We sell garden machines and want our own robotic lawn mower for medium gardens. It will share the charging dock and boundary-wire transmitter that we already make.

1. Keep 1,500 m² mown inside a buried boundary wire, in at most 60 hours a week including charging. Run 1.75 hours on a charge.
2. Cut at least 170 mm wide. The owner sets the height, from 25 mm or lower to 60 mm or higher, in steps of 6 mm or less, and can read the setting.
3. Along a wall on one side, leave an uncut strip no wider than 75 mm.
4. Climb 30 % slopes. At cutting heights up to 30 mm, the cutter must yield upward by at least 30 mm over roots and humps.
5. At most 710 mm long, 560 mm wide, 310 mm high and 12.5 kg. One person carries it in one hand.
6. Fit our dock: two sprung contacts 50 mm apart, 187 mm above the ground, on a tongue 120 mm wide and 24 mm high that reaches up to 60 mm into the tail. It supplies 21 V and 4 A.
7. Meet IEC 60335-2-107. The cutter stops within 2 seconds when the mower is stopped by hand, lifted or tipped. A removable key disables it.
8. Live outdoors all season in sun, rain and wet clippings, splash-proof to IPX4.
9. The owner's dealer changes the battery with one hand tool, without opening the electronics.
10. 20,000 a year, at a works cost of 240 euros or less without the dock.
11. We have moulding, press, welding, machining and painting shops and an assembly line. Regular suppliers cover castings, forgings, extrusions, springs, turned and headed parts, sintered parts, rubber, foam, wire goods, circuit boards, harnesses, motors and batteries.

## Design

**What the lawn asks of the drive**

The slope sets the wheel motors. At the 12.5 kg limit the mower weighs 123 N. On 30 % the slope takes 35 N, and rolling in grass takes perhaps 12 N more. On wheels of 115 mm radius that is 47 × 0.115 / 2 = 2.7 N m each. I plan for 11 kg, but size the drive for the limit.

The area sets speed and width. At 36 rpm the wheels make 0.43 m/s. With a 190 mm cut that is about 296 m² an hour, or 519 m² on a charge. A 4.9 Ah pack takes at least 1.2 hours at the dock's 4 A, so 60 hours hold at most some 20 cycles, nearly seven passes over 1,500 m². The current tapers near 21 V, so the real time must be measured. Undirected mowing overlaps a lot and needs that surplus.

**A cutter that reaches the wall**

The 75 mm strip decides the layout. A centred disc in a 560 mm body would have to be 410 mm across. With a 190 mm disc the body would shrink to 340 mm, but two motors in line, with bearings and wheels, already take 437 mm. So the cutter sits 120 mm right of centre, under a bulge in the skirt. Its tips reach x = 215, about 61 mm inside the widest point.

That puts the disc in line with the right wheel, so it must lie ahead of it. With the cutter 219 mm ahead of the axle, the tips stay at least 5 mm ahead of the 115 mm wheel radius at every cutting height.

Two driven rear wheels steer by their difference in speed, and one caster carries the nose 338 mm ahead. Four fixed wheels would scrub the turf at each turn, and steered ones need another motor.

**Height that one turn can set**

The cutter deck hangs on two parallel arms, 96 mm long, so it stays level. A single hinge would tilt the blades. A swing of 15 degrees each way gives 20 to 70 mm.

The lower arm hangs from a link, 41 mm from its pivot. A 2 mm thread would need eleven turns to move the link its 22 mm, and no pointer could show the height. A cam with a 26.6 mm lead does it in 300 degrees, with eleven stops, 4.8 to 5.2 mm of height apart.

So steep a lead can run back. A deck of about 1.7 kg pulls 16.7 × 96 / 41 = 39 N on the link, which turns the cam with 165 N mm before friction. The detent's 7.3 N spring, at 32 mm radius on 45-degree notches, holds 230 N mm.

The arm's pin only rests in the foot of the link's slots, so the deck is free to rise. It yields about 38 mm at the low settings, 26 mm at the middle one and 1 mm at the highest. Ahead of the disc the deck's apron slopes up at 38 degrees as a skid.

**Cutting, and stopping the cut**

A 60 W brushless motor turns the disc directly at 3,000 rpm with 0.2 N m, a tip speed of 30 m/s. Four small blades swing on shoulder screws and fold back at a stone. A rigid blade would pass the blow to the motor. Each weighs about 3 g, and the outer two pull about 22 N outward. They are stamped from 420 stainless, hardened and ground, and can be turned end for end.

With an estimated inertia of 0.0005 kg m², stopping in 2 seconds takes 0.0005 × 314 / 2 = 0.08 N m. Shorting the windings should give that. The deck wall ends 5 mm below the blades, and three 4 mm steel rods guard the right side under the apron.

**Wheels and their bearings**

Each gearmotor, 139:1, gives 3.2 N m rated and 7 N m peak against the 2.7 N m needed. Its 8 mm output is keyed into a 12 mm stainless shaft on two 6001 bearings, 19 mm apart. If only the outer row of teeth stands on the ground, half the limit weight loads the outer bearing with 61 × 38 / 19 = 122 N, little against its static rating of about 2,400 N. Where it carries torque, the shaft is weakest at its 9.7 mm O-ring groove, which sees 39 MPa in torsion at 7 N m. The key presses on it with 7,000 / 4 / (16 × 0.8) = 137 MPa. The steel yields at about 200 MPa, or 115 in shear.

The wheel is glass-filled PP. Flats moulded in it would creep under that torque, so a sintered stainless hub carries them and passes the load through a 19 mm hexagon. Two rows of twelve teeth, half a pitch apart, give grip every 15 degrees.

**A caster that notices lifting**

The caster stem slides 5 mm in its bearings. When the nose is lifted, a spring and the caster's weight drive it down, and a magnet leaves its sensor. The spring pushes 3.2 N with the caster home. On a 35 % climb, a little beyond the brief, I estimate that the nose bears on the caster with as little as 3.6 N, so a stiffer spring would give false alarms.

With half the weight on the roller and an equal push from a kerb, the stem bends by 55 × (67.5 + 20) = 4.8 N m at the lower bearing. That is 99 MPa in a 7.9 mm stainless pin, which yields at about 200.

**One paddle to stop and to carry**

A large paddle at the tail stops the mower when pressed, and is also the handle. Pulling it works a sensor of its own, so carrying stops the cutter too. The 110 N load turns it about its pin with 6.4 N m. Two blocks on the paddle's mount take this 27 mm below the pin, with about 240 N between them. The key plugs into the paddle, and its magnet works a separate switch.

**Dry electronics, reachable battery**

The dock's 21 V suits five lithium cells in series. Ten cells give 18.5 V and 4.9 Ah, 91 Wh, so the average draw must stay at 52 W. The pack lies in its own bay under the housing, behind eight screws, while the electronics stay closed above it. A small hatch gives on the service socket.

The lid closes on a 3 mm cord, squeezed by about a quarter, with twelve screws. The cables to cutter, caster and keypad run in 6 mm sheaths through split grommets in 20 mm holes, which pass finished plugs. The deck's cable has a loop for its travel, and the keypad's has slack to lift the shell.

**How the pieces are made**

At 20,000 a year, moulds pay for the large parts. Visible covers are ASA for the sun, the housing PC-ABS, and the frame, arms and caster fork glass-filled PA6. Walls are mostly 3 to 4 mm, with draft and rounded roots. Pins are cold-headed, shafts turned, and the disc's hub die-cast.

The cost aim rules out a lift motor and bump switches: the dial is turned by hand, and collisions are read from motor current and a tilt sensor, which the main board must carry but which isn't in the model yet. Arms, wheels, brackets and roller halves are each one tool used twice.

**Building and servicing**

Board and drives go into the housing, then the lid, handle and paddle. Caster, arms and deck are built on the frame, which joins the housing with two brackets and four screws. Dial and wheels follow, then the shell from above, the bumper, the battery and the key. Blades come off from below with one screw each.

**Check against the brief**

1. Area: nearly seven passes by calculation, less the charging taper; to be tested. Run time: 1.75 hours at 52 W average; to be tested, since the cutter alone is rated at 60 W. If the average proves higher than 52 W, the pack needs cells of higher capacity.
2. Width 190 mm (170 asked), height 20 to 70 mm (25 to 60), steps up to 5.2 mm (6): met. Reading: not met yet, as the bezel has ticks but no figures; these must be added.
3. Strip about 61 mm, against 75: met.
4. Slope: torque met, 3.2 against 2.7 N m; grip and caster load to be tested. Yield about 38 mm up to a 30 mm cut, against 30: met.
5. 637 × 506 × 278 mm, against 710 × 560 × 310: met. Mass 11 kg, estimated: to be weighed. One-hand carrying: provided; strength to be tested.
6. Dock: contacts 50 mm apart, 187 mm up and 58 mm in (60 allowed), tongue room 144 × 45 mm for 120 × 24: met. Each plate has only 8 mm bare between its screw heads, so ruts at the dock matter: the screws must move apart, or the wheels need firm ground there.
7. Safety standard and 2-second stop: to be tested. Key: it pulls out with its magnet; that this disables the cutter is to be tested on the finished boards.
8. Season outdoors and IPX4: to be tested.
9. Battery change: eight like screws, one driver, and a plug inside the bay: met.
10. Cost: not costed. The hand dial, the sensing without switches and the shared tools serve it, but all must be priced against the 240 euros before release.
11. Shops and suppliers: they cover the made pieces, except that hardening the blades and plating the contacts still need a source.

Some weak spots stay open. There is no parking brake, so a switched-off mower may creep on a slope. Unless the gearboxes prove to hold 2.0 N m at each wheel, it needs a brake that works without power. At the highest cut the deck barely floats, which the brief allows. The detent has a margin of only 1.4 before friction helps, and in a hard jolt it needs that friction, which must be measured, or the spring made stiffer. The skirt's mould needs a hardened insert beside each wheel arch.

design.py (build123d, millimetres) builds the pieces and their assembly, and ends with product, the parts list, where each made piece names the folder of its shop programs. Its other words: bodies: what moves as one, the first standing still; joins: how the copies of a body hold; joints: a tree, each at 0 in the pose drawn; holds_by: the pair that keeps a setting, or hand, or load; loose: taken away before the rest moves; lifted: off the floor for this move; stops: copies that meet at the end of a range; loops: pins that close a linkage; couples: gears, screws, belts and cables; followers: pushed along until they touch; rolls: how it runs on the floor; springs: their two ends; cables: drawn only; order: each copy with the way it comes from, and how far; show: about six seconds of the product at work; along: threaded on before the wire is fixed; window: a spring in windows of both bodies; yearly: how many are made in a year; spec: the ratings, loads, sizes and flows of such a product; drives: what moves each axis. Part 1 of 4:

FILE: design.py
"""Robotic lawn mower for 1,500 m2: two driven wheels, a caster, and a floating deck set off to the right."""
from bisect import bisect
from functools import cache
from math import asin, atan, atan2, cos, degrees, hypot, pi, radians, sin, tan

from build123d import *


# x is the mower's right, y is forward; the drive axle stands over the origin.
WALL, DRAFT, SHUT_OFF = 3, 1, 3  # an edge along which cavity and core meet leans by the last
COVE, CASE_COVE, RIB_COVE = 1.5, 1.8, 0.8  # inside corners: half the wall, and a quarter at the root of a rib
SIDES = (1, -1)

# Axes
AXLE_Z, WHEEL_X = 115, 181
CUTTER, CUT_R, CUT_HEIGHT, CUT_RANGE = (120, 219), 95, 45, 25
SWIVEL, TRAIL, ROLLER_R = (0, 358), 20, 48
DIAL, DIAL_TURN, CLICK = (48, 99), 150, 30  # eleven heights, 5 mm apart
PADDLE_PIVOT, PADDLE_SWING, PADDLE_LIFT = (-72, 252), 6, 5  # pressed, and pulled as a handle

# Hood: the plan of its edge from tail to nose, and its sections: y, crown, fall at x = 100 by the square, fall at x = 190 by the sixth power
HOOD_PLAN = [(0, -148), (45, -148), (87, -147), (113, -141), (140, -127), (165, -100), (178, -68), (184, -35), (188, 13), (191, 68), (190, 122),
             (187, 166), (181, 211), (168, 277), (145, 351), (123, 396), (97, 426), (58, 448), (0, 457)]
HOOD_ROWS = [(-170, 227, 3, 14), (-147, 235, 3, 18), (-125, 243, 4, 22), (-99, 254, 4.5, 25), (-68, 264, 3.8, 19), (-44, 270, 3, 12), (-15, 274, 2.5, 7), (13, 275, 2.5, 7),
             (44, 274.5, 2.8, 11), (68, 273, 3.2, 17), (90, 271.5, 3.4, 22), (122, 269, 3.8, 26), (166, 263, 5.5, 27), (211, 254, 7.5, 27), (277, 236, 10, 28), (351, 208, 12.5, 30),
             (398, 186, 13, 30), (426, 171, 13, 30), (456, 152, 13, 30), (480, 135, 13, 30)]
SPOKES, LIP, LIP_LEAN, CREASE_R, COVER_GAP = 64, 13, 2, 4, 1.5
COLLAR_R, COLLAR_Z, COLLAR_RUN = 57, 273.5, 31
SEAM_Y, SEAM_GAP = 122, 6
BADGE_Y, BADGE_D, FOIL = 385, 61, 0.5
KEYPAD_Y, KEYPAD_Z, KEYPAD_L, KEYPAD_W, KEY_X, KEY_D = 5, 273, 130, 31, 49.5, 23
LAMPS = [(0, 12, 16), (-24, -2, 9), (0, -2, 9), (24, -2, 9)]  # x, y, length
KEYPAD_SCREWS = [(x, KEYPAD_Y + y) for x in (-30, 30) for y in (-21, 21)]
NOTCH = [(-74, -190, 4), (74, -190, 4), (73, -80, 26), (46, -53, 22), (-46, -53, 22), (-73, -80, 26)]
NOTCH_Z, TAIL_X, TAIL_Z, TAIL_BAR, TAIL_SILL = 217, 87, 124, 14, 50
WELL_RIB, WELL_RIB_Z = (71.2, 80, -92, -82), 246  # beside the paddle
TAIL = [(-146.5, 227), (-150.5, 218), (-160.5, 180), (-165.5, 145), (-166.5, TAIL_Z)]
FRONT_COVER_SCREWS = [(-130, 150), (140, 160), (-115, 300), (115, 300), (0, 330)]
REAR_COVER_SCREWS = [(-135, 90), (140, 70), (-120, -85), (120, -85)]
WELL_DEPTH, SPRUE_PAD = 16, (-20, 48, 270.8)

# Skirt: how far it stands out beyond the hood's edge, by y
FLARE = [(-150, 16), (-140, 20), (-125, 26), (-100, 25), (-44, 18), (44, 15), (122, 14), (211, 10), (277, 7), (351, 5), (460, 5)]
SKIRT_Z, BAND_Z, ARCH_R, ARCH_END = 50, 102, 122, 213  # the right arch ends inside the bulge's flare
# Each bulge: corners of its plan (x, y, how far the rounding reaches) at the band, those that lie elsewhere at the hem, and rows above the band (z, scale toward its root)
RIGHT_BULGE = dict(plan=[(150, 122, 8), (210, 122, 5), (224, 125, 6), (252, 128, 12), (268, 140, 10), (277, 328, 30), (237, 393, 28), (70, 430, 20), (60, 300, 20)],
                   hem={1: (211, 119, 5), 2: (221, 66, 7), 3: (246, 77, 10), 4: (268, 102, 14)}, root=(95, 235), rows=[(117, 0.97), (126, 0.89), (142, 0.63), (165, 0.35)])
LEFT_BULGE = dict(plan=[(-160, 123, 5), (-140, 200, 10), (-150, 300, 8), (-198, 252, 22), (-228, 156, 12), (-227, 126, 11), (-195, 123, 8)],
                  hem={}, root=(-150, 175), rows=[(113, 0.95), (122, 0.805), (131, 0.655), (150, 0.52)])
BUMPER_Z, BUMPER_TOP, FOOT_TOP, FOOT_X, TAIL_Y = 69, 113, 150, 128, -164
FOOT_LOW = [(FOOT_X - 2, -95, 3), (FOOT_X - 2, -163, 5), (148, -172, 12), (198, -152, 16), (210, -95, 3)]
FOOT_HIGH = [(FOOT_X + 1, -96, 3), (FOOT_X + 1, -154, 5), (147, -148, 12), (175, -129, 16), (196, -96, 3)]
FOOT_SCREW, TAIL_SCREW = (156, -124), (45, -150)
DOCK_GUIDE = [(-48, -163, 5), (48, -163, 5), (60, -141, 3), (-60, -141, 3)]
NOSE_SCREW, SHELL_MOUNT, MOUNT_Z = (29, 412), (136, 134), 222
NOSE_RIBS, FRAME_NOSE = [(10, 421), NOSE_SCREW], 424  # where each rib begins; the edge that they butt on

# Dial, paddle
BEZEL_R, BEZEL_Z, BEZEL_FLOOR, DIAL_R, DIAL_Z, GRIP_L, GRIP_W, GRIP_Z = COLLAR_R - 0.7, 276.5, 254, 42, 264, 82, 22, 278
DIAL_COVE = 1
BEZEL_SCREWS = [(DIAL[0] + x, DIAL[1] + y) for x, y in ((-19, -11), (19, -11), (0, 22))]
STOP_R, STOP_PEG, STOP_LUG = 37, 4.5, 3  # the dial's lug and the two pegs that end its turn
PADDLE = [(-70, -150, 0), (70, -150, 0), (70, -84, 18), (43, -58, 14), (-43, -58, 14), (-70, -84, 18)]
PADDLE_Z, PADDLE_TOP, PADDLE_SLOPE, PADDLE_REAR, PADDLE_ROLL = 225, 272, 8, -139, 18
KEY, KEY_SIZE, KEY_FLOOR = (61, -102), (18, 34), 256
PADDLE_MAGNET, MAGNET_Z, CHEEK_X, GRIP_EDGE = (-24, -104), 219.2, 42, 234
SPRING_REAR, SPRING_FRONT, SPRING_Z, SPRING_D = -85, -67, 225.5, 9  # the paddle's centring spring
HANDLE_REAR, HANDLE_FRONT, HANDLE_RIM, HANDLE_WALL = -94, -56, 223.3, 3.6
KEY_TIP, KEY_RING_Z, KEY_HOLE = 220, KEY_FLOOR - WALL / 2, 9.4

# Wheels: (root radius, tip radius, root width, tip width) of a tooth
TEETH = 12
TREAD, FACE_TOOTH, INNER_TREAD = (84, 111, 35, 27), (80, 103, 32, 26), (86, 114, 35, 26)
TREAD_W, FACE_Z, DOME_Z, CAP_R, NUT_SEAT, RING_W, RING_T, RING_SCREW_R = 20, 26, 37, 22, 22, 23, 3.5, 57
HOLLOW_TIP = 8  # what rounds the hollow of a tooth, before its wall is taken off
POCKET = [(47, 0, 0), (45, -18, 8), (52, -30, 5), (53, -48, 4), (69, -26, 14), (73, 0, 12), (69, 26, 14), (53, 48, 4), (52, 30, 5), (45, 18, 8)]

# Thread-forming screws: pilot, boss, clearance hole
BIG, SMALL = (3.2, 8, 4.5), (2.4, 6, 3.4)
PRESS = 0.06  # of a bearing in its seat, which is bored after moulding

# Rear housing
HOUSING_X, HOUSING_REAR, HOUSING_FRONT, FLOOR_Z, JOINT_Z, CASE_WALL, CASE_FLANGE = 138, -120, 36, 60, 150, 3.5, 11.5
HOUSING = [(-HOUSING_X, HOUSING_REAR, 5), (HOUSING_X, HOUSING_REAR, 5), (HOUSING_X, HOUSING_FRONT, 5), (-HOUSING_X, HOUSING_FRONT, 5)]
LID_SCREWS = [(x, y) for x in (-85, 0, 85) for y in (HOUSING_FRONT + 7, HOUSING_REAR - 7)] + [(s * (HOUSING_X + 7), y) for s in SIDES for y in (-45, -98)]
LID_SCREWS += [(s * (HOUSING_X + 3.5), HOUSING_FRONT + 3.5) for s in SIDES]  # hold the front corners down on the gasket
LID_Z, TURRET_Z, TURRET_X, TURRET_REAR, TURRET_FRONT = 172, 215, 71, -113, -54
BAY, BAY_ROOF, BATTERY = (-23, -66, 190, 72), 88, (188, 70, 25)  # the bay's middle, length and width; ten 18650 cells in a row
BAY_SCREWS = [(BAY[0] + s * x, BAY[1] + s * y) for s in SIDES for t in SIDES for x, y in ((BAY[2] / 2 + 6.5, t * 28), (t * 40, BAY[3] / 2 + 6.5))]
BAY_SLOTS, SIDE_RIBS = [(-28, 11), (0, 16), (28, 11)], (-70, -78, -86)
BAY_PANEL, PAD, PAD_XS = (-33, -72, 160, 50), (18, 34, 9), (-101, 35)  # two small pads, each near a screw
PLUG_WELL, PLUG_WELL_Z, BATTERY_LEAD, PACK_PLUG = (-104.5, -68, 26, 64), 134, (-104.5, -86), (14, 26, 10)  # over the bay: the pack's plug and its slack
PACK_CORES, CORE_D = (-4.4, 0, 4.4), 2.8  # plus and minus of 1.5 mm2, and the thermistor's pair
GASKET_T, GASKET_GROOVE, GASKET_EDGES = 2, 1.4, (3.4, 0.2)  # closed-cell foam, squeezed by 30 %
HATCH, HATCH_OPENING, HATCH_SCREWS = (110, -73, 38, 58), (110, -73, 26, 32), [(110, -50), (110, -96)]
FRONT_GROMMETS, GROMMET_Z, GROMMET_HOLE, LID_GROMMET, VENT = (-102, -45), 131, 20, (0, -10), (70, 0)  # every plug passes these holes
CONTACT_X, CONTACT_Z, CONTACT, CONTACT_PITCH, CONTACT_SEAL = 25, 187, (16, 24, 1), 14, (6.6, 1.15)
MAIN_BOARD, MAIN_BOARD_Z, BOARD_T = (18, -68, 212, 82), 100, 1.6  # its service socket hangs over the hatch
BAY_POSTS = [(x, y) for x in (-82, -2, 70) for y in (-100, -34)]
MAIN_SCREWS = BAY_POSTS + HATCH_SCREWS
SOCKETS = {"front": (-68, -33), "cutter": (-45, -33), "left": (-19, -33), "keypad": (16, -33), "right": (43, -33), "battery": (-68, -68), "charge": (-14, -102), "stop": (50, -103)}
STOP_BOARD, STOP_BOARD_Z, STOP_SCREWS, SENSOR_ROOF = (4, -96, 122, 22), 209, [(-52, -94), (52, -94)], 2.7
KEYPAD_BOARD, KEYPAD_BOARD_Z, BUZZER = (0, KEYPAD_Y, 138, 52), 261, (30, KEYPAD_Y - 9)
STOP_SOCKET, KEYPAD_SOCKET, FRONT_SOCKET = (18, -96), (0, -14), (-48, 364)
HANDLE_SCREWS = [(s * x, y) for s in SIDES for x, y in ((22, -66), (32, -80))]

# Wheel drive, by x from the middle
MOTOR_X, MOTOR_D, MOTOR_L, MOTOR_PCD, SOCKET_X, SOCKET_D = 122, 36, 104, 42, 149, 50
BEARING_W, SPACER_L, SHAFT_D, SHAFT_FLAT, SHAFT_END, SET_SCREW_X, SADDLE_X = 8, 11, 12, 4.5, 215.5, 134, 74
KEY_X0, KEY_L, KEY_W, KEYWAY_TO = MOTOR_X + 2.5, 18, 2, 5  # parallel key DIN 6885
HUB_X = SOCKET_X + 2 * (BEARING_W + SPACER_L)
SEAL_X, SHAFT_RING_X, SHAFT_GROOVE = HUB_X - 9, HUB_X - 3, (9.7, 2)  # O-ring 9.5 x 1.5, under the outer spacer
LEAD_IN, LEAD_IN_ANGLE = 1.5, 20  # of the spacer's bore, for the O-ring: ISO 3601-2
WHEEL_HUB_AF, WHEEL_HUB_FLANGE, WASHER_T = 19, (26, 2.5), 2
FLANGE_SCREWS = [(a * 24, b * 24) for a in SIDES for b in SIDES]

# Frame
FRAME_Z, FRAME_T, RIB_Z, FRAME_REAR = JOINT_Z, 3.5, 132, 49
TOWER_LEFT, TOWER_RIGHT, TOWER_FRONT, TOWER_Z = -19, 107, 130, 232
FRAME = [(-152, FRAME_REAR, 4), (TOWER_LEFT, FRAME_REAR, 0), (TOWER_LEFT, 142, 10), (15, 178, 10), (74, 178, 8), (74, 268, 20), (106, 300, 15), (106, 360, 20), (94, 403, 14),
         (36, FRAME_NOSE, 20), (-36, FRAME_NOSE, 20), (-94, 403, 14), (-122, 345, 40), (-152, 262, 40)]
RAIL = [(TOWER_RIGHT, FRAME_REAR, 0), (152, FRAME_REAR, 4), (152, 151, 10), (121, 151, 8), (TOWER_RIGHT, TOWER_FRONT + 2, 6)]
WINDOW = [(-128, 166, 8), (-30, 166, 8), (-30, 268, 8), (-100, 312, 10), (-128, 262, 14)]
BRACKET_X, BRACKET_W, BRACKET_SCREW_Y, BRACKET_PIN = 132, 28, (68, 82), (103, 133)
CABLE_CLIPS = [((-88, 146), 90), ((-139.5, 222), 0)]  # screw, and the way to the cable

# Deck lift: a parallelogram whose lower arm hangs by a link from a helical cam on the dial's spindle
ARM_Y, ARM_L, LOWER_Z, UPPER_Z, ARM_H, PIN_D = 58, 96, 94, 164, 16, 6
ARM_RIBS, ARM_RIB = (TOWER_LEFT + 2.6, 8, 33, 63, 84, TOWER_RIGHT - 2.6), 3.6
LIFT_LEVER = DIAL[1] - ARM_Y
LIFT, OVERTRAVEL = round(LIFT_LEVER * tan(asin(CUT_RANGE / ARM_L)), 1), 0.5
LEAD, ARM_SWING = 360 * LIFT / DIAL_TURN, degrees(atan((LIFT + OVERTRAVEL) / LIFT_LEVER))
CAM_R, CAM_Z, CAM_HUB, JAW_R, JAW_Z = 16.5, 186, 12, 12.5, 209
LINK, LINK_BORE, RING_Z, LINK_TOP, FLOAT, PIN_SLIDE = (42.4, 39), 34, 196, TOWER_Z - LIFT - 1, 17, 1.7  # the pin rises in the link's slots and slides in the arm's
SLEEVE_Z = 190.35  # the upper arm stops here
BEARING_Z, COLLAR_SEAT, SPINDLE_TOP, CAM_FLAT, DIAL_FLAT = 222, 245, 266, 4.5, 4
DETENT_R, DETENT_SEAT, BALL_Z = 32, 240, BEZEL_FLOOR + WALL - 0.06
DETENT = (DIAL[0], DIAL[1] - DETENT_R)

# Deck and cutter, at the middle cutting height
DECK_RIM, DECK_TOP, DECK_T, CUP_R, CUP_TOP = CUT_HEIGHT + 2, CUT_HEIGHT + 30, 4, 35, CUT_HEIGHT + 96
DECK_LIP, KNEE_Y, RAMP = CUT_HEIGHT - 5, 328, 38  # the wall ends 5 mm under the blades; ahead of it the apron rises as a skid
BOWL = [(162, 114, 40), (210, 154, 60), (230, 219, 70), (213, 292, 60), (165, 325, 50), (80, 325, 40), (48, 296, 60), (4, 268, 22), (4, 196, 60), (18, 160, 50), (52, 114, 30)]
APRON = [(150, 123, 2), (194, 122, 20), (233, 148, 24), (250, 222, 80), (250, 304, 40), (218, 370, 16), (95, 371, 14), (82, 352, 20), (74, 310, 2)]
SKID = [(79, 290, 2), (205, 280, 2), (205, 304, 10), (176, 350, 2), (86, 350, 2)]
SKID_RIB_X, SKID_DRAINS = 140, [(92, 330), (183, 324)]
APRON_SLOTS = [((235.5, 180), (241, 208)), ((243, 222), (243.5, 254)), ((243.5, 266), (243.5, 298))]
GUARD_RODS, ROD_D, ROD_Z, ROD_BOSS = [((196, 132), (215, 348)), ((211, 146), (226, 332)), ((224, 160), (236, 314))], 4, DECK_LIP - 2, 12
ROD_ENDS, ROD_BEND = [end for rod in GUARD_RODS for end in rod], 5
CUP_SCREWS = [(164, 219), (120, 263), (76, 219), (124, 170), (43, 172)]
CUTTER_D, CUTTER_L, CUTTER_PCD, CUTTER_SPIGOT = 57, 56, 38.9, 25  # a round 57 mm motor
DISC_R, DISC_Z, DISC_ANGLE, HUB_AF = 76, CUT_HEIGHT + 6, 98, 13
BLADE_L, BLADE_W, BLADE_T, BLADE_HOLE, BEVEL = 33, 17, 0.8, 8, 25
SHOULDER, BLADE_BORE, INSERT = (5.5, 1.2), 5.8, (6.3, 5.6, 8.1)  # each blade swings on a screw DIN 923 M4; the insert's knurl, hole and length
BLADE_SEATS = [(CUT_R - 0.4 - BLADE_L + BLADE_HOLE, CUT_HEIGHT, a) for a in (0, 180)] + [(46, CUT_HEIGHT + 4, a) for a in (90, 270)]  # radius, height, angle

# Caster
ROLLER_Y, ROLLER_HALF, LEG_X, FORK_Z, MOUNT_FLOOR, CASTER_DROP = SWIVEL[1] - TRAIL, 52, 55, 104, 113, 5
STEM_BEARINGS, STEM_TOP = (MOUNT_FLOOR, MOUNT_FLOOR + 15), 142
CAP_SEAT, DROP_SEAT, DROP_D, MOUNT_RIM, WEEP = MOUNT_FLOOR - 1.7, FORK_Z - 1, 15, FRAME_Z - GASKET_GROOVE, (-66, 372)
CASTER_MOUNT = [(-72, 338, 16), (72, 338, 16), (94, 362, 16), (88, 393, 12), (-88, 393, 12), (-94, 362, 16)]
MOUNT_SCREWS = [(s * x, y) for s in SIDES for x, y in ((76, 358), (77, 381))]
FRONT_BOARD, FRONT_BOARD_Z, FRONT_SCREWS, MOUNT_GROMMET = (0, 368, 136, 36), 147, [(-24, 379), (24, 379)], (-48, 130)

CUT = Mode.SUBTRACT
ALONG_X = Plane.YZ.location  # a sketch's x, y, z become y, z, x
UP, DOWN, RIGHT, LEFT = Rot(0, 0, 0), Rot(180, 0, 0), Rot(0, 90, 0), Rot(0, -90, 0)
BASE = (Align.CENTER, Align.CENTER, Align.MIN)


# ---------------------------------------------------------------- features that mouldings share

def polar(r, angle, about=(0, 0)):
    return about[0] + r * cos(radians(angle)), about[1] + r * sin(radians(angle))


def both(x, y):
    return [(x, y), (-x, y)]


def mirrored(corners):
    return [(-c[0], *c[1:]) for c in reversed(corners)]


def rect(x0, x1, y0, y1, r=0):
    (x0, x1), (y0, y1) = sorted((x0, x1)), sorted((y0, y1))
    return [(x0, y0, r), (x1, y0, r), (x1, y1, r), (x0, y1, r)]


def oblong(x, y, length, width, r=None):
    return rect(x - length / 2, x + length / 2, y - width / 2, y + width / 2, min(length, width) / 2 - 0.2 if r is None else r)


def walk(corners, inset):
    """Each corner (x, y, radius) of an anticlockwise outline, drawn in by inset: its point, the ways in and out, the turn, its radius."""
    points = [Vector(c[0], c[1]) for c in corners]
    for i, p in enumerate(points):
        a, b = (p - points[i - 1]).normalized(), (points[(i + 1) % len(points)] - p).normalized()
        yield p + Vector(-a.Y - b.Y, a.X + b.X) * (inset / (1 + a.dot(b))), a, b, atan2(a.cross(b).Z, a.dot(b)), (*corners[i], 0)[2]


def outline(corners, z=0, inset=0):
    """Lines and corner arcs at height z."""
    stops, edges = [], []
    for p, a, b, turn, r in walk(corners, inset):
        p, r = p + Vector(0, 0, z), r and max(r - inset * (1 if turn > 0 else -1), 0.4)
        back = r * tan(abs(turn) / 2)
        stops.append((p - a * back, p + (b - a).normalized() * r * (1 / cos(turn / 2) - 1), p + b * back) if r else (p, None, p))
    for (start, middle, end), following in zip(stops, stops[1:] + stops[:1]):
        if middle is not None:
            edges.append(Edge.make_three_point_arc(start, middle, end))
        edges.append(Edge.make_line(end, following[0]))
    return Wire(edges)


def closed_spline(points, ways, stride):
    """A closed smooth wire through points, heading along ways, with a new edge at every stride-th point."""
    points, ways = points + points[:1], ways + ways[:1]
    runs = [(i, min(i + stride, len(points) - 1)) for i in range(0, len(points) - 1, stride)]
    return Wire([Edge.make_spline(points[a:b + 1], [ways[a], ways[b]], parameters=list(range(b - a + 1)), scale=False) for a, b in runs])


def flowing(corners, z=0, inset=0):
    """One smooth curve round the corners; the third figure says how far each rounding reaches."""
    poles = [q + Vector(0, 0, z) for p, a, b, _, reach in walk(corners, inset) for q in ((p - a * reach, p, p + b * reach) if reach else (p,))]
    threes = list(zip(poles[-1:] + poles[:-1], poles, poles[1:] + poles[:1]))
    return closed_spline([(a + b * 4 + c) / 6 for a, b, c in threes], [(c - a) / 2 for a, b, c in threes], 7)


def block(corners, z0, z1, draft=DRAFT, inset=0):
    """An outline extruded up or down from z0, narrowing by the draft."""
    return Solid.make_loft([outline(corners, z0, inset), outline(corners, z1, inset + abs(z1 - z0) * tan(radians(draft)))], True)


def level(shape, z):
    """The edges that lie flat at height z."""
    return [e for e in shape.edges() if all(abs((e @ u).Z - z) < 0.01 for u in (0, 0.5, 1))]


def rounded(body, z, r):
    """A body with its edges at height z rounded."""
    return body.fillet(r, level(body, z))


def roots(body, z, way=1):
    """The edges round all that stands on the level z, or that hangs from it if way is -1."""
    floors = [f for f in body.faces() if f.normal_at().Z * way > 0.999 and abs(f.center().Z - z) < 0.01]
    return [e for f in floors for wire in f.inner_wires() for e in wire.edges()]


def tub(corners, z0, z1, r, draft=DRAFT, inset=0):
    """A block whose far end is rounded by r; no corner of its plan is tighter."""
    least = inset + abs(z1 - z0) * tan(radians(draft)) + r + 0.2
    return rounded(block([(x, y, max(radius, least)) for x, y, radius in corners], z0, z1, draft, inset), z1, r)


def turned(profile, at=(0, 0)):
    """A profile of (radius, z) revolved about the upright through at."""
    return Pos(*at) * Solid.revolve(Face(Wire.make_polygon([(r, 0, z) for r, z, *_ in profile])), 360, Axis.Z)


def peg(at, d, z0, z1, draft=0.6):
    """A round boss or core pin, d across at z0."""
    return turned([(0, z0), (d / 2, z0), (d / 2 - abs(z1 - z0) * tan(radians(draft)), z1), (0, z1)], at)


def bore(at, d, z0, z1):
    return peg(at, d, z0, z1, 0)


def cross_bore(y, z, d, x0, x1):
    return ALONG_X * bore((y, z), d, x0, x1)


def boss(at, z0, z1, size=BIG):
    """A screw boss that grows from z0 and is 0.4 mm under its nominal size at its mouth, z1."""
    return peg(at, size[1] - 0.4, z1, z0, -0.6)


def pilot(at, mouth, floor, size=BIG):
    """The cored hole of a thread-forming screw, with its lead-in."""
    r, way = size[0] / 2, 1 if floor > mouth else -1
    return turned([(0, mouth), (r + 0.5, mouth), (r, mouth + 0.6 * way), (r - abs(floor - mouth) * 0.009, floor), (0, floor)], at)


def footed(body, z, r, way=1):
    """A wall, rib or boss with a cove of radius r where it stands on the level z, or hangs from it if way is -1."""
    box = body.bounding_box()
    plate = block(rect(box.min.X - 9, box.max.X + 9, box.min.Y - 9, box.max.Y + 9), z, z - way * 400, 0)
    whole = body.fuse(plate)
    foot = [e for e in level(whole, z) if box.min.X - 1 < e.center().X < box.max.X + 1 and box.min.Y - 1 < e.center().Y < box.max.Y + 1]
    return whole.fillet(r, foot).cut(plate)


def rib(a, b, z0, z1, root=2, draft=0.6):
    """A rib from a to b that grows from z0."""
    side = Vector(a[1] - b[1], b[0] - a[0]).normalized() * root / 2
    return block([tuple(Vector(*p) + side * s)[:2] for p, s in ((a, -1), (b, -1), (b, 1), (a, 1))], z0, z1, draft)


def slab(profile, x0, x1):
    """A side profile of (y, z, radius), anticlockwise, extruded along x."""
    return ALONG_X * Solid.extrude(Face(outline(profile, x0)), (0, 0, x1 - x0))


def sewn(*bands):
    """The solid inside bands of rings, each band lofted smoothly; the first and the last ring are flat and are capped."""
    faces = []
    for band in bands:
        faces += Shell.make_loft(band).faces() if len(band) > 2 else map(Face.make_surface_from_curves, band[0].edges(), band[1].edges())
    return Solid(Shell([Face(bands[0][0]), *faces, Face(bands[-1][-1])])).fix()


def smooth(table, y):
    """The other columns of a table at y, on a smooth curve through its rows."""
    i = min(max(bisect([row[0] for row in table], y) - 1, 0), len(table) - 2)
    before, a, b, after = table[max(i - 1, 0)], table[i], table[i + 1], table[min(i + 2, len(table) - 1)]
    h = b[0] - a[0]
    t = (y - a[0]) / h
    return [(1 + 2 * t) * (1 - t) ** 2 * a[k] + t * t * (3 - 2 * t) * b[k]
            + h * t * (1 - t) * ((1 - t) * (b[k] - before[k]) / (b[0] - before[0]) - t * (after[k] - a[k]) / (after[0] - a[0])) for k in range(1, len(a))]


# ---------------------------------------------------------------- the skin

def hood_z(x, y):
    """Height of the green surface, with the collar that it throws up round the dial."""
    crown, square, sixth = smooth(HOOD_ROWS, y)
    z = crown - square * (x / 100) ** 2 - sixth * (x / 190) ** 6
    return z + (COLLAR_Z - z) * max(1 - (hypot(x - DIAL[0], y - DIAL[1]) - COLLAR_R) / COLLAR_RUN, 0) ** 2.5


def hood_normal(x, y):
    return Vector(hood_z(x - 1, y) - hood_z(x + 1, y), hood_z(x, y - 1) - hood_z(x, y + 1), 2).normalized()


def under_hood(x, y, depth):
    return Vector(x, y, hood_z(x, y) - depth / hood_normal(x, y).Z)


def hood_plane(x, y, depth):
    return Plane(under_hood(x, y, depth), z_dir=hood_normal(x, y))


@cache
def spokes():
    """Evenly spaced points on the hood's lower edge, each with its outward direction."""
    plan = Edge.make_spline(HOOD_PLAN + mirrored(HOOD_PLAN[1:-1]), periodic=True)
    found = []
    for u in ((k + 3.5) / SPOKES % 1 for k in range(SPOKES)):
        p, out = plan @ u, (plan % u).cross(Vector(0, 0, 1))
        crease = p - out * LIP_LEAN
        found.append((Vector(p.X, p.Y, hood_z(crease.X, crease.Y) - LIP), out))
    return found


def ring(points):
    p = list(points)
    return closed_spline(p, [((p[(k + 1) % SPOKES] - p[k - 1]) * 8 - p[(k + 2) % SPOKES] + p[k - 2]) / 12 for k in range(SPOKES)], 8)


def edge_ring(out, rise=0, z=None):
    """The hood's lower edge moved outward and up, or laid flat at z."""
    return ring(Vector(p.X, p.Y, p.Z + rise if z is None else z) + n * out for p, n in spokes())


def hood_bands(depth, lip_end):
    """Crown, rounded crease and lip of the surface that lies depth under the green one."""
    r, centre = max(CREASE_R - depth, 1.5), Vector(*DIAL)
    crowns, creases = [], []
    for p, n in spokes():
        corner, start = (under_hood(*tuple(p - n * (LIP_LEAN + depth + back))[:2], depth) for back in (0, r))
        end = corner + Vector(0, 0, -r) + n * (r * LIP_LEAN / LIP)
        way = Vector(start.X, start.Y) - centre
        steps = [COLLAR_R + 60 * t + (way.length - COLLAR_R - 60) * (2.2 * t * t - 1.2 * t ** 3) for t in (j / 15 for j in range(1, 15))]
        first = centre + way.normalized() * COLLAR_R + Vector(0, 0, COLLAR_Z - depth)
        crowns.append([first, *(under_hood(*tuple(centre + way.normalized() * s)[:2], depth) for s in steps), start])
        creases.append([start * (1 - t) ** 2 + corner * 2 * t * (1 - t) + end * t * t for t in (0, 0.5, 1)])
    crown, crease = ([ring(points) for points in zip(*rows)] for rows in (crowns, creases))
    return [crown, crease, [crease[-1], lip_end]]


def chain(bands, *rings):
    """The bands, continued straight from ring to ring."""
    rings = [bands[-1][-1], *rings]
    return bands + [list(pair) for pair in zip(rings, rings[1:])]


@cache
def hood_outside():
    return sewn(*chain(hood_bands(0, edge_ring(0)), edge_ring(-6), edge_ring(-6, z=110)))


@cache
def hood_room():
    return sewn(*chain(hood_bands(WALL, edge_ring(0.3 - WALL, -2)), edge_ring(0, z=100)))


def notch_body(grow, z):
    """The well of the stop paddle from z up, flared where it breaks through the hood."""
    plan = outline(NOTCH, 0, -grow)
    start = plan.param_at_point(plan.closest_points(Vector(0, -200))[0])
    places = [((plan @ u), (plan % u).cross(Vector(0, 0, 1))) for u in ((start + k / SPOKES) % 1 for k in range(SPOKES))]
    level = lambda out, z: ring(p + n * out + Vector(0, 0, z) for p, n in places)
    along = lambda out, rise: ring(p + n * out + Vector(0, 0, hood_z(p.X, max(p.Y, -160)) + rise - grow / 2) for p, n in places)
    return sewn(*chain([[level(-1, z), along(2, -8)]], along(11, 3), level(13, 300)))


def hung(at, z, depth, d, draft=0.6):
    """A boss, d across at z, that runs up into the wall whose middle lies depth under the green surface."""
    return peg(at, d, z, hood_z(*at) + 12, -draft).split(hood_plane(*at, depth), Keep.BOTTOM)


def well_z(at):
    return round(hood_z(*at)) - WELL_DEPTH


def cover_pilot(at):
    return pilot(at, well_z(at), well_z(at) + WELL_DEPTH - 4)


@cache
def hood_shell():
    return hood_outside().cut(hood_room().cut(notch_body(WALL, NOTCH_Z)), bore(DIAL, 2 * COLLAR_R + 0.6, 200, 300))


def seam_cut(way):
    """All that lies beyond a cover's edge at the seam."""
    return block(rect(-260, 260, SEAM_Y + way * SEAM_GAP / 2, SEAM_Y - way * 400), 90, 320, 0)


BADGE_PLACE = Plane(under_hood(0, BADGE_Y, 1.9), x_dir=(1, 0, 0), z_dir=hood_normal(0, BADGE_Y)).location


def make_front_cover():
    r = BADGE_D / 2 + 0.3
    with BuildPart() as cover:
        add(hood_shell())
        add(seam_cut(1), mode=CUT)
        add(BADGE_PLACE * turned([(0, -3.2), (r + 1, -3.2), (r + 4, -1.2), (r - 2, -0.4), (0, 0.4)]))
        add(BADGE_PLACE * turned([(0, 0), (r, 0), (r + 4, 4), (0, 4)]), mode=CUT)
        add([hung(at, well_z(at), WALL / 2, 7.6) for at in FRONT_COVER_SCREWS])
        add([cover_pilot(at) for at in FRONT_COVER_SCREWS], mode=CUT)
    return cover.part


def tail_inner_face():
    return [(y + (1 if z > 220 else 3), z) for y, z in reversed(TAIL)]


def tail_frame():
    """The green frame round the dock's opening."""
    return slab(TAIL + tail_inner_face(), -100, 100) & block(rect(-TAIL_X, TAIL_X, -200, -100), TAIL_Z - 1, 240)


def tail_window():
    sides, corners = (block(rect(-half, half, -200, -120), TAIL_Z + TAIL_BAR, NOTCH_Z + 5, -lean) for half, lean in ((72, 0.7), (TAIL_SILL, 33)))
    return sides & corners


def keypad_holes(z0, z1, play):
    keys = [bore(at, KEY_D + 2 * play, z0, z1) for at in both(KEY_X, KEYPAD_Y)]
    return keys + [block(oblong(x, y, length, 6, 1.5), z0, z1, 0, -play) for x, y, length in LAMPS]


def make_rear_cover():
    panel = oblong(0, KEYPAD_Y, KEYPAD_L, KEYPAD_W)
    with BuildPart() as cover:
        add(hood_shell())
        add(seam_cut(-1), mode=CUT)
        add(tail_frame())
        add(notch_body(0, NOTCH_Z - 1), mode=CUT)
        add(tail_window(), mode=CUT)
        add([block(turn(rect(*WELL_RIB, 1)), NOTCH_Z + 0.5, WELL_RIB_Z, 0.6) & notch_body(WALL / 2, NOTCH_Z) for turn in (list, mirrored)])
        add(block(panel, KEYPAD_Z - 2.5, KEYPAD_Z - 0.3, -10, -2))
        add([hung(at, well_z(at), WALL / 2, 7.6) for at in REAR_COVER_SCREWS] + [hung(at, KEYPAD_BOARD_Z + BOARD_T, WALL / 2, 5.6) for at in KEYPAD_SCREWS])
        add(block(panel, KEYPAD_Z, KEYPAD_Z + 4, -10, -0.3), mode=CUT)
        add(keypad_holes(KEYPAD_Z - 4, KEYPAD_Z + 1, 0.3), mode=CUT)
        add([cover_pilot(at) for at in REAR_COVER_SCREWS] + [pilot(at, KEYPAD_BOARD_Z + BOARD_T, KEYPAD_Z - 1.5, SMALL) for at in KEYPAD_SCREWS], mode=CUT)
    return cover.part


def make_badge():
    with BuildPart() as badge:
        Cylinder(BADGE_D / 2, FOIL, align=BASE)
    return badge.part


def make_keypad_overlay():
    with BuildPart() as overlay:
        with BuildSketch():
            with Locations((0, KEYPAD_Y)):
                SlotOverall(KEYPAD_L, KEYPAD_W)
        extrude(amount=FOIL)
        add(keypad_holes(-1, 1, 0.3), mode=CUT)
    return overlay.part


def skirt_main(inset, hem):
    """Dome, shoulder, flared wall and band, inset under the skirt's outer face, down to z = hem."""
    depth, drop = WALL + COVER_GAP + inset, -0.7 - inset

    def wall(t):
        return ring(Vector(p.X, p.Y, (p.Z + drop - 2) * (1 - t) + (BAND_Z + 4) * t) + n * (2 + (smooth(FLARE, p.Y)[0] - 2) * t * (1.7 - 0.7 * t) - inset) for p, n in spokes())

    def band(out, z):
        return ring(Vector(p.X, p.Y, z) + n * (smooth(FLARE, p.Y)[0] + out - inset) for p, n in spokes())

    top = chain(hood_bands(depth, edge_ring(-depth, drop)), edge_ring(0.6 - inset, drop - 0.3), wall(0))
    return sewn(*chain(top + [[wall(t) for t in (0, 0.5, 1)]], band(2, BAND_Z - 1), band(2 + (BAND_Z - hem) * 0.025, hem)))


def bulge(plan, hem, root, rows, inset, low):
    shrunk = lambda f: [(root[0] + (x - root[0]) * f, root[1] + (y - root[1]) * (0.25 + 0.75 * f), reach * f) for x, y, reach in plan]
    crown = [flowing(plan, BAND_Z + 2 - inset / 4, inset + 2)]
    crown += [flowing(shrunk(f), z - inset * down, 2 + inset * inward) for (z, f), (down, inward) in zip(rows, [(0.5, 0.9)] + [(0.9, 0.5)] * 3)]
    return sewn(*chain([crown[:1:-1], crown[2::-1]], flowing(plan, BAND_Z - 2.5 - inset / 4, inset), flowing([hem.get(i, c) for i, c in enumerate(plan)], low, inset * 1.1 - 1.5)))


def skirt_body(inset, low):
    return skirt_main(inset, low).fuse(*(bulge(**b, inset=inset, low=low) for b in (RIGHT_BULGE, LEFT_BULGE)))


def leaning_sides(left, right):
    """The room between two planes that lean in from these places at the hem."""
    return block(rect(left, right, -200, 200), 20, 260, SHUT_OFF, (20 - SKIRT_Z) * tan(radians(SHUT_OFF)))


def skirt_hem():
    """What is open from below: wheel arches, and the room of the bumper."""
    arch = [(ARCH_R + 1, 20), (ARCH_R, AXLE_Z), (-ARCH_R, AXLE_Z), (-ARCH_R - 1, 20)]
    arches = [cross_bore(0, AXLE_Z, 2 * ARCH_R, x0, x1).fuse(slab(arch, x0, x1)) & leaning_sides(-400, ARCH_END) for x0, x1 in ((-250, -150), (150, 250))]
    feet = [block(rect(s * (FOOT_X + 0.3), s * 400, -400, -100), FOOT_TOP + 0.5, 20, -SHUT_OFF) for s in SIDES]
    return [*arches, *feet, block(rect(-400, 400, -400, -60), BUMPER_TOP, 20, -SHUT_OFF)]


def skirt_windows():
    return [block(rect(-TAIL_X - 1, TAIL_X + 1, -200, -38, 12), TAIL_Z - 2, 300, -DRAFT), peg(DIAL, 2 * COLLAR_R + 3, 240, 300, -DRAFT),
            block(oblong(0, KEYPAD_Y - 4, KEYPAD_L + 20, 78, 10), 240, 300, -DRAFT), peg((0, BADGE_Y), BADGE_D + 7, 150, 230, -DRAFT)]


def nose_ribs():
    """They butt on the frame's front edge, so that a bump passes the screws by."""
    top, edge, inside = FRAME_Z + FRAME_T + 0.2, FRAME_NOSE + 0.1, skirt_main(WALL / 2, SKIRT_Z)
    for x, y in (at for start in NOSE_RIBS for at in both(*start)):
        profile = [(y, top), (edge, top), (edge + 0.1, FRAME_Z - 2), (edge + 3, FRAME_Z - 7), (475, FRAME_Z - 22), (475, 190), (y - 0.5, 190)]
        yield slab(profile, x - 3, x + 3) & rib((x, y - 5), (x, 480), 185, 120, 2.4, 0.52) & inside


def seam_strip():
    """The dark bead that rises between the covers."""
    bead = sewn(*chain(hood_bands(2, edge_ring(-2)), edge_ring(-2, -1.6), edge_ring(-6, -1.6), edge_ring(-6, z=110)))
    return bead & block(rect(-260, 260, SEAM_Y - SEAM_GAP / 2 + 1, SEAM_Y + SEAM_GAP / 2 - 1), 205, 290, 0.52)


def make_skirt():
    wells, middle = FRONT_COVER_SCREWS + REAR_COVER_SCREWS, WALL * 1.5 + COVER_GAP
    with BuildPart() as skirt:
        add([skirt_body(0, SKIRT_Z), seam_strip()])
        add(skirt_body(WALL, SKIRT_Z - 1), mode=CUT)
        add(skirt_hem(), mode=CUT)
        add(skirt_windows(), mode=CUT)
        add([hung(at, well_z(at) - WALL, middle, 15, 2) for at in wells])
        add([hung(at, FRAME_Z + FRAME_T, middle, 7.6) for at in both(*NOSE_SCREW)] + [hung(at, MOUNT_Z, middle, 11) for at in both(*SHELL_MOUNT)])
        add([*nose_ribs(), *(peg(at, 7.8, MOUNT_Z - 10, MOUNT_Z + 1, -0.6) for at in both(*SHELL_MOUNT))])
        add(peg(SPRUE_PAD[:2], 10, SPRUE_PAD[2], SPRUE_PAD[2] - 2.2, -20))
        add([block(DOCK_GUIDE, TAIL_Z - 2, BUMPER_TOP + 28, 1.5), block(DOCK_GUIDE, TAIL_Z - 2, BUMPER_TOP)])
        add(block(DOCK_GUIDE, BUMPER_TOP - 1, BUMPER_TOP + 23, DRAFT, WALL), mode=CUT)
        add(block(DOCK_GUIDE, BUMPER_TOP + 25.5, BUMPER_TOP + 29, -10, 4), mode=CUT)
        add([boss(at, BUMPER_TOP + 24, BUMPER_TOP) for at in both(*TAIL_SCREW)])
        add([peg(at, 10.4, well_z(at), well_z(at) + 30, -2) for at in wells], mode=CUT)
        add([bore(at, BIG[2], well_z(at) - 4, well_z(at) + 1) for at in wells] + [pilot(at, BUMPER_TOP, BUMPER_TOP + 22) for at in both(*TAIL_SCREW)]
            + [pilot(at, FRAME_Z + FRAME_T, hood_z(*at) - 9) for at in both(*NOSE_SCREW)] + [peg(at, 5.2, MOUNT_Z - 10, hood_z(*at) - 9) for at in both(*SHELL_MOUNT)], mode=CUT)
    return skirt.part


def bumper_body(inset, low):
    feet = [Solid.make_loft([outline(turn(FOOT_LOW), low, inset - 1), outline(turn(FOOT_LOW), BUMPER_TOP - 4 - inset / 3, inset), outline(turn(FOOT_LOW), BUMPER_TOP - 1 - inset / 3, inset + 2),
                             outline(turn(FOOT_HIGH), FOOT_TOP - inset, inset * 1.15)], True) for turn in (list, mirrored)]
    return block(rect(-140, 140, TAIL_Y - 1.2, -100), low, BUMPER_TOP - inset, DRAFT, inset).fuse(*feet)


def bumper_front():
    """The bumper is open toward the housing and the wheels."""
    return [block(rect(-150.5, 150.5, -132.5, -60, 17), FOOT_TOP + 1, 60, -SHUT_OFF), slab([(-126, 60), (-80, 60), (-80, 160), (-115, 160), (-122, BUMPER_TOP)], -230, 230)]


def make_bumper():
    with BuildPart() as bumper:
        add(bumper_body(0, BUMPER_Z))
        add(bumper_body(WALL, BUMPER_Z - 1), mode=CUT)
        add(bumper_front(), mode=CUT)
        add([rib((x, TAIL_Y + 1), (x, -136), BUMPER_TOP - 1, BUMPER_TOP - 22) for x in (-90, -25, 25, 90)])
        add([bore(at, BIG[2], 100, 160) for at in both(*FOOT_SCREW) + both(*TAIL_SCREW)], mode=CUT)
    return bumper.part


BEZEL_LIP = COLLAR_Z - 1.2


def make_bezel():
    """It stands on the frame and passes through the shell, which lifts off over it."""
    floor = BEZEL_FLOOR + WALL
    foot, throat = (44.4, floor), (52.8, BEZEL_LIP)
    with BuildPart() as bezel:
        with BuildSketch(Plane.XZ) as section:
            Polygon((5.2, BEZEL_FLOOR), (46.5, BEZEL_FLOOR), throat, (BEZEL_R, BEZEL_LIP), (BEZEL_R - 0.3, BEZEL_Z), (51.3, BEZEL_Z), foot, (5.2, floor), align=None)
            fillet(section.vertices().group_by(Axis.Y)[-1], 1.6)
            fillet([section.vertices().sort_by_distance(at)[0] for at in (foot, throat)], COVE)
        revolve(axis=Axis.Z)
        add([bore((x - DIAL[0], y - DIAL[1]), BIG[2], BEZEL_FLOOR, floor) for x, y in BEZEL_SCREWS], mode=CUT)
        add(bore((0, -DETENT_R), 4.2, BEZEL_FLOOR, floor), mode=CUT)
        add([peg(polar(STOP_R, 90 + s * (DIAL_TURN + degrees(asin((STOP_PEG + STOP_LUG) / 2 / STOP_R)))), STOP_PEG, floor, floor + 4) for s in SIDES])
        with PolarLocations(0, 2 * DIAL_TURN // CLICK + 1, -DIAL_TURN, 2 * DIAL_TURN + CLICK):  # a tick for each height
            add(slab([(47, DIAL_Z + 3), (48.4, DIAL_Z + 3), (52.4, BEZEL_Z + 1), (47, BEZEL_Z + 1)], -1, 1) & rib((0, 40), (0, 60), BEZEL_Z + 1, DIAL_Z, 1.4), mode=CUT)
    return bezel.part


def flatted(d, across, z0, z1, sides=(1,)):
    """A shaft end with one flat or two, across from the axis."""
    return bore((0, 0), d, z0, z1).cut(*(block(rect(s * across, s * d, -d, d), z0 - 1, z1 + 1, 0) for s in sides))


def make_dial():
    grip, floor = oblong(0, 0, GRIP_W, GRIP_L, 8), BEZEL_FLOOR + WALL
    track = turned([(DETENT_R - 1.1, floor + 1), (DETENT_R + 1.1, floor + 1), (DETENT_R + 1.4, GRIP_Z - 1.5), (DETENT_R - 1.4, GRIP_Z - 1.5)])
    lug = rib((0, DETENT_R + 0.5), (0, DIAL_R - 1), floor + 1, GRIP_Z - 1.5, STOP_LUG - 0.02, -0.6)
    hollows = block(grip, DIAL_Z - 4, GRIP_Z - 2.4, 3, 1.95).cut(track).solids()
    with BuildPart() as dial:
        add(turned([(0, DIAL_Z - 2), (DIAL_R - 1.8, DIAL_Z - 2), (DIAL_R - 1.6, floor + 0.3), (DIAL_R + 0.4, floor + 0.3), (DIAL_R, DIAL_Z - 0.8), (DIAL_R - 0.8, DIAL_Z), (0, DIAL_Z)]))
        fillet(level(dial.part, DIAL_Z - 2), DIAL_COVE)
        add(footed(block(grip, DIAL_Z - 1, GRIP_Z, 3), DIAL_Z, DIAL_COVE) & peg((0, 0), 2 * DIAL_R - 1.62, DIAL_Z, GRIP_Z + 1, DRAFT))
        fillet(dial.edges().group_by(Axis.Z)[-1], 2)
        add(footed(track, DIAL_Z - 2, RIB_COVE, -1))
        add([hollow.fillet(DIAL_COVE, hollow.edges() - level(hollow, DIAL_Z - 4)) for hollow in hollows], mode=CUT)
        add(peg((0, 0), 14.2, floor + 0.3, GRIP_Z - 1, -DRAFT))
        add(lug & bore((0, 0), 2 * DIAL_R, floor, DIAL_Z - 1).fuse(block(grip, DIAL_Z - 3, GRIP_Z, 3, 1)))
        add([flatted(9.9, DIAL_FLAT + 0.02, floor, SPINDLE_TOP), peg((0, 0), 10.6, floor, floor + 3.4, 6), peg((0, 0), 7.8, SPINDLE_TOP, GRIP_Z - 2.4, 1)], mode=CUT)  # on the spindle's knurl and flat
        add(peg((0, GRIP_L / 2 - 11), 5, GRIP_Z, GRIP_Z - 0.6, 10), mode=CUT)  # the pointer
        with Locations((0, 0, floor + 1)), PolarLocations(DETENT_R, 2 * DIAL_TURN // CLICK + 1, 270 - DIAL_TURN, 2 * DIAL_TURN + CLICK):
            Box(5, 2.5, 2.5, rotation=(45, 0, 0), mode=CUT)
    return dial.part


def paddle_body(inset, low):
    """A sloping top that rolls over into the leaning rear face."""
    top = lambda y: PADDLE_TOP + (y + 80) * tan(radians(PADDLE_SLOPE))
    profile = [(PADDLE_REAR - 3, PADDLE_Z - 24, 0), (-30, PADDLE_Z - 24, 0), (-30, top(-30), 0), (PADDLE_REAR + 5, top(PADDLE_REAR + 5), PADDLE_ROLL)]
    body = block(PADDLE, low, 290, 1.5, inset) & ALONG_X * Solid.extrude(Face(outline(profile, -80, inset)), (0, 0, 160))
    roof = [f for f in body.faces() if abs(f.normal_at().X) < 0.001 and f.normal_at().Z > 0.1]
    rim = [e for f in roof for e in f.edges() if e.center().Z > low + 1 and (abs(e.center().X) > 1 or e.center().Y > -70)]
    return body.fillet(5.5 - inset, rim)


def key_pocket(grow):
    return block(rect(KEY[0] - KEY_SIZE[0] / 2, 80, KEY[1] - KEY_SIZE[1] / 2, KEY[1] + KEY_SIZE[1] / 2, 3), KEY_FLOOR - grow, 285, -DRAFT, -grow - 0.3)

def finger_gap(rise=0):
    return block(rect(-56, 56, -160, -120), PADDLE_Z - 1, GRIP_EDGE + rise, 35)


def swung(y, z, angle):
    """A point of the side view, turned about the paddle's pivot."""
    pivot = Vector(*PADDLE_PIVOT)
    return tuple(pivot + (Vector(y, z) - pivot).rotate(Axis.Z, angle))[:2]


def paddle_ribs():
    """Two cheeks that take the pin and meet the handle's stops, and the two prongs that straddle the spring."""
    rear, front, top, wall, foot = HANDLE_REAR + HANDLE_WALL, HANDLE_FRONT - HANDLE_WALL, PADDLE_TOP + 8, PADDLE[3][1] - WALL / 2, SPRING_Z - 5
    cheek = [swung(rear, foot + 1.7, PADDLE_LIFT), swung(front, foot - 0.2, -PADDLE_SWING), swung(front, PADDLE_Z + 1.15, -PADDLE_SWING), (wall, PADDLE_Z), (wall, top),
             (-150, top), (-150, GRIP_EDGE + 4), (*swung(rear - 0.5, 257, PADDLE_LIFT), 8)]
    prongs = [[(SPRING_FRONT + 0.05, foot), (-63.6, foot), (-63.4, PADDLE_Z), (wall, PADDLE_Z), (wall, top), (SPRING_FRONT - 2.1, top), (SPRING_FRONT - 1.6, foot + 10.5), (SPRING_FRONT - 0.05, foot + 10.5)],
              [(SPRING_REAR - 5, foot), (SPRING_REAR - 0.05, foot), (SPRING_REAR + 0.05, foot + 10.5), (SPRING_REAR + 8, foot + 10.5), (SPRING_REAR + 8.6, top), (SPRING_REAR - 15, top)]]
    ribs = [(s * (CHEEK_X - 3.8), cheek, 3.2) for s in SIDES] + [(0, prong, 2.6) for prong in prongs]
    inside = paddle_body(WALL / 2, foot - 3)
    return [slab(profile, x - 3, x + 3) & rib((x, -155), (x, -50), top, foot - 3, root + 0.15, 0.52) & inside for x, profile, root in ribs]


def make_stop_paddle():
    y, z = PADDLE_PIVOT
    with BuildPart() as paddle:
        add(paddle_body(0, PADDLE_Z))
        add(paddle_body(WALL, PADDLE_Z - 1).cut(key_pocket(WALL)), mode=CUT)
        add([key_pocket(0), finger_gap()], mode=CUT)
        fillet([e for e in paddle.edges().filter_by(Axis.X) if abs(e.center().Z - GRIP_EDGE) < 0.01], 1.3)  # the edge that the fingers take
        add(paddle_ribs())
        fillet([e for e in paddle.edges(Select.NEW) if e.center().Z > PADDLE_Z + 3], RIB_COVE)
        add([peg(PADDLE_MAGNET, 8.6, MAGNET_Z, PADDLE_TOP - 5, -0.6)])
        add([bore(PADDLE_MAGNET, 6.2, MAGNET_Z, MAGNET_Z + 3), peg(PADDLE_MAGNET, 5, MAGNET_Z + 3, PADDLE_TOP - 7)], mode=CUT)
        add([*(cross_bore(y, z, 5.3, s * 30, s * 80) for s in SIDES), cross_bore(y, z, 7.4, CHEEK_X + 1, 80), bore(KEY, KEY_HOLE, KEY_FLOOR - 4, KEY_FLOOR + 1), peg(KEY, KEY_HOLE + 0.8, KEY_FLOOR, KEY_FLOOR - 0.7, 30)], mode=CUT)
    return paddle.part


def make_safety_key():
    cap, top = oblong(*KEY, *KEY_SIZE, 3), PADDLE_TOP - 1
    with BuildPart() as key:
        add(block(cap, KEY_FLOOR, top))
        fillet(key.edges().group_by(Axis.Z)[-1], 2.2)
        add(block(cap, KEY_FLOOR, top - 2, DRAFT, 2), mode=CUT)
        add(peg(KEY, 8.4, KEY_TIP, top - 1, -0.6))
        add([bore(KEY, 6.2, KEY_TIP, KEY_TIP + 3), peg(KEY, 5, KEY_TIP + 3, top - 2)], mode=CUT)
        add(turned([(3.55, KEY_RING_Z - 1), (5, KEY_RING_Z - 1), (5, KEY_RING_Z + 1), (3.55, KEY_RING_Z + 1)], KEY), mode=CUT)  # O-ring 7 x 1.5, which holds the key in
    return key.part


# ---------------------------------------------------------------- wheels (axis z, the outer face up)

def cogs(root, tip, root_width, tip_width, root_r=0, tip_r=0, phase=0):
    flanks = [(root, -root_width, root_r), (tip, -tip_width, tip_r), (tip, tip_width, tip_r), (root, root_width, root_r)]
    return [(*polar(radius, phase + 360 * k / TEETH + degrees(asin(width / 2 / radius))), r) for k in range(TEETH) for radius, width, r in flanks]


def wheel_pocket(grow):
    return Solid.make_loft([flowing(POCKET, FACE_Z - 5 - grow, 2 - grow), flowing(POCKET, DOME_Z + 1, -1 - grow)], True)


RING_SCREWS, LIP_Z = [polar(RING_SCREW_R, a) for a in (60, 180, 300)], DOME_Z - 8.2
WHEEL_HUB_L = WHEEL_X + NUT_SEAT - HUB_X
HUB_SEAT = NUT_SEAT - WHEEL_HUB_L + WHEEL_HUB_FLANGE[1]


def hexagon(across, r=0):
    return [(*polar(across / 2 / cos(pi / 6), 60 * k), r) for k in range(6)]


def wheel_hub_bore(z0, z1):
    return flatted(SHAFT_D + 0.06, SHAFT_FLAT + 0.03, z0, z1, SIDES)


def make_wheel_hub():
    """Sintered, from its outer end. The nut clamps it, the spacers and the bearings against the shaft's collar; the wheel lies between its flange and the washer"""
    with BuildPart() as hub:
        add(block(hexagon(WHEEL_HUB_AF, 1), 0, WHEEL_HUB_L, 0))
        add(bore((0, 0), WHEEL_HUB_FLANGE[0], WHEEL_HUB_L - WHEEL_HUB_FLANGE[1], WHEEL_HUB_L))
        add(wheel_hub_bore(0, WHEEL_HUB_L), mode=CUT)
    return hub.part


def lip_windows():
    """The openings under the three lips that hold the cap."""
    return [Rot(0, 0, a) * block(rect(CAP_R - 2.3, CAP_R + 0.6, -4.4, 4.4), LIP_Z, -1, -SHUT_OFF) for a in (0, 120, 240)]


def make_wheel():
    tread, face = cogs(*TREAD, COVE), cogs(*FACE_TOOTH, COVE)
    tread_room, face_room = cogs(*TREAD, COVE, HOLLOW_TIP), cogs(*FACE_TOOTH, COVE, HOLLOW_TIP)
    with BuildPart() as wheel:
        add(Solid.make_loft([outline(tread), outline(tread, TREAD_W, 0.7), outline(face, FACE_Z - 2.5, -0.6), outline(face, FACE_Z)], True))
        add(turned([(0, 20), (77, 20), (77, FACE_Z), (76, FACE_Z + 1.5), (73, FACE_Z + 1.5), (58, DOME_Z - 5.5), (42, DOME_Z - 3), (40, DOME_Z - 1.5), (CAP_R + 2, DOME_Z), (0, DOME_Z)]))
        with PolarLocations(0, TEETH):
            add(block(rect(TREAD[1] - 3, AXLE_Z - 0.1, -4.5, 4.5), 0, 11, 3))  # grip lugs
        room = rounded(Solid.make_loft([outline(tread_room, 0, 3.6), outline(tread_room, TREAD_W - 2.4, 4.2), outline(face_room, FACE_Z - 3.6, 3.9)], True), FACE_Z - 3.6, COVE)
        room = room.fuse(turned([(0, 20), (76, 20), (75.6, FACE_Z - 2.6), (74, FACE_Z - 1.4), (72, FACE_Z - 1.2), (58, DOME_Z - 8.6), (CAP_R, DOME_Z - 3.8), (0, DOME_Z - 3.8)]))
        add(room.cut(peg((0, 0), 2 * CAP_R + 5.5, NUT_SEAT - 3, DOME_Z, -DRAFT), *(Rot(0, 0, a) * wheel_pocket(2.8) for a in (0, 120, 240))), mode=CUT)
        add([peg((0, 0), WHEEL_HUB_FLANGE[0] + 1, HUB_SEAT, NUT_SEAT - 1, -DRAFT)] + [boss(at, DOME_Z - 7, 0) for at in RING_SCREWS])
        with PolarLocations(0, TEETH):
            add(block(rect(TREAD[1] - 6, AXLE_Z - 2.7, -2, 2), 0, 8.4, 3), mode=CUT)
        web = [(8, 0), (94, 0), (108.3, 12), (108.3, TREAD_W - 1.5), (100, FACE_Z - 2), (77, FACE_Z - 1.5), (73, FACE_Z), (58, DOME_Z - 7), (CAP_R, DOME_Z - 2.2), (8, DOME_Z - 2.2)]
        with PolarLocations(0, 6):
            add(slab(web, -3, 3) & rib((0, 5), (0, 112), DOME_Z, HUB_SEAT + 0.5, 2.4))
        with PolarLocations(0, 3):
            add(wheel_pocket(0), mode=CUT)
        add(turned([(0, NUT_SEAT), (CAP_R + 0.1, NUT_SEAT), (CAP_R + 0.4, DOME_Z - 3), (CAP_R + 1, DOME_Z - 3), (CAP_R + 1.2, DOME_Z), (0, DOME_Z)]), mode=CUT)
        lip = turned([(CAP_R - 0.2, LIP_Z), (CAP_R + 1.5, LIP_Z), (CAP_R + 1.5, LIP_Z + 3), (CAP_R + 0.6, LIP_Z + 3), (CAP_R - 0.15, LIP_Z + 0.8)])
        with PolarLocations(0, 3):
            add(lip & rib((10, 0), (30, 0), LIP_Z, DOME_Z, 8, 1))
        add(lip_windows(), mode=CUT)
        add([block(hexagon(WHEEL_HUB_AF - PRESS, 1), HUB_SEAT, NUT_SEAT, 0), peg((0, 0), WHEEL_HUB_AF + 3.4, HUB_SEAT, HUB_SEAT + 1.8, 45)] + [pilot(at, 0, DOME_Z - 10) for at in RING_SCREWS], mode=CUT)
    return wheel.part


def make_inner_ring():
    tread = cogs(*INNER_TREAD, COVE, phase=180 / TEETH)
    with BuildPart() as inner:
        add(block(tread, -RING_W, -5, 2))
        add(peg((0, 0), 164, -6, 0, 5))
        fillet(roots(inner.part, -5), COVE)
        add([rounded(block(cogs(*INNER_TREAD, COVE, HOLLOW_TIP, 180 / TEETH), -RING_W, -8.5, 2, 3.6), -8.5, CASE_COVE), rounded(peg((0, 0), 157, -9, -RING_T, 5), -RING_T, CASE_COVE), peg((0, 0), 66, -4, 1, 2)], mode=CUT)
        add([bore(at, BIG[2], -4, 1) for at in RING_SCREWS], mode=CUT)
    return inner.part


def make_wheel_cap():
    with BuildPart() as cap:
        add(turned([(0, DOME_Z - 1.5), (CAP_R - 2.4, DOME_Z - 2.2), (CAP_R - 2, DOME_Z - 11.5), (CAP_R - 0.5, DOME_Z - 11.5), (CAP_R + 0.25, LIP_Z - 0.7), (CAP_R + 0.25, LIP_Z - 0.1), (CAP_R - 0.35, LIP_Z - 0.1),
                    (CAP_R - 0.35, DOME_Z - 3), (CAP_R + 0.5, DOME_Z - 3), (CAP_R + 0.4, DOME_Z - 0.8), (CAP_R - 0.5, DOME_Z), (0, DOME_Z + 0.7)]))
    return cap.part


# ---------------------------------------------------------------- wheel drives (axis z; z is the distance from the mower's middle)

MOTOR_SCREWS = [polar(MOTOR_PCD / 2, a) for a in (0, 90, 180, 270)]


FLANGE_NOSE = HUB_X - 1.5


def make_drive_flange():
    face, nose, seat, r = SOCKET_X + 3.5, FLANGE_NOSE, SOCKET_X + BEARING_W, 14 - PRESS / 2
    with BuildPart() as flange:
        add(block(oblong(0, 0, 60, 60, 6), SOCKET_X, face))
        add([peg((0, 0), SOCKET_D - 0.3, SOCKET_X, MOTOR_X), peg((0, 0), 36, face, nose)])
        add(peg((0, 0), SOCKET_D - 5.5, MOTOR_X, SOCKET_X), mode=CUT)
        add([boss(at, SOCKET_X, MOTOR_X, SMALL) for at in MOTOR_SCREWS])
        with PolarLocations(0, 4):
            add(slab([(16.5, face), (29, face), (16.5, nose - 6)], -2, 2) & rib((0, 10), (0, 32), face, nose, 2.6))
        add(turned([(0, SOCKET_X), (14.4, SOCKET_X), (r, SOCKET_X + 0.4), (r, seat), (13, seat), (12.8, seat + SPACER_L), (r, seat + SPACER_L),
                    (r, HUB_X - SPACER_L - 0.4), (14.4, HUB_X - SPACER_L), (14.45, SEAL_X), (14.85, SEAL_X), (14.97, nose - 0.6), (15.4, nose), (0, nose)]), mode=CUT)  # two 6001 and the seal
        add(turned([(26, SOCKET_X), (28.7, SOCKET_X), (28.7, SOCKET_X + 1.5), (26, SOCKET_X + 1.5)]), mode=CUT)  # O-ring 52 x 2
        add([bore(at, BIG[2], SOCKET_X, face) for at in FLANGE_SCREWS] + [pilot(at, MOTOR_X, SOCKET_X - 2, SMALL) for at in MOTOR_SCREWS], mode=CUT)
    return flange.part
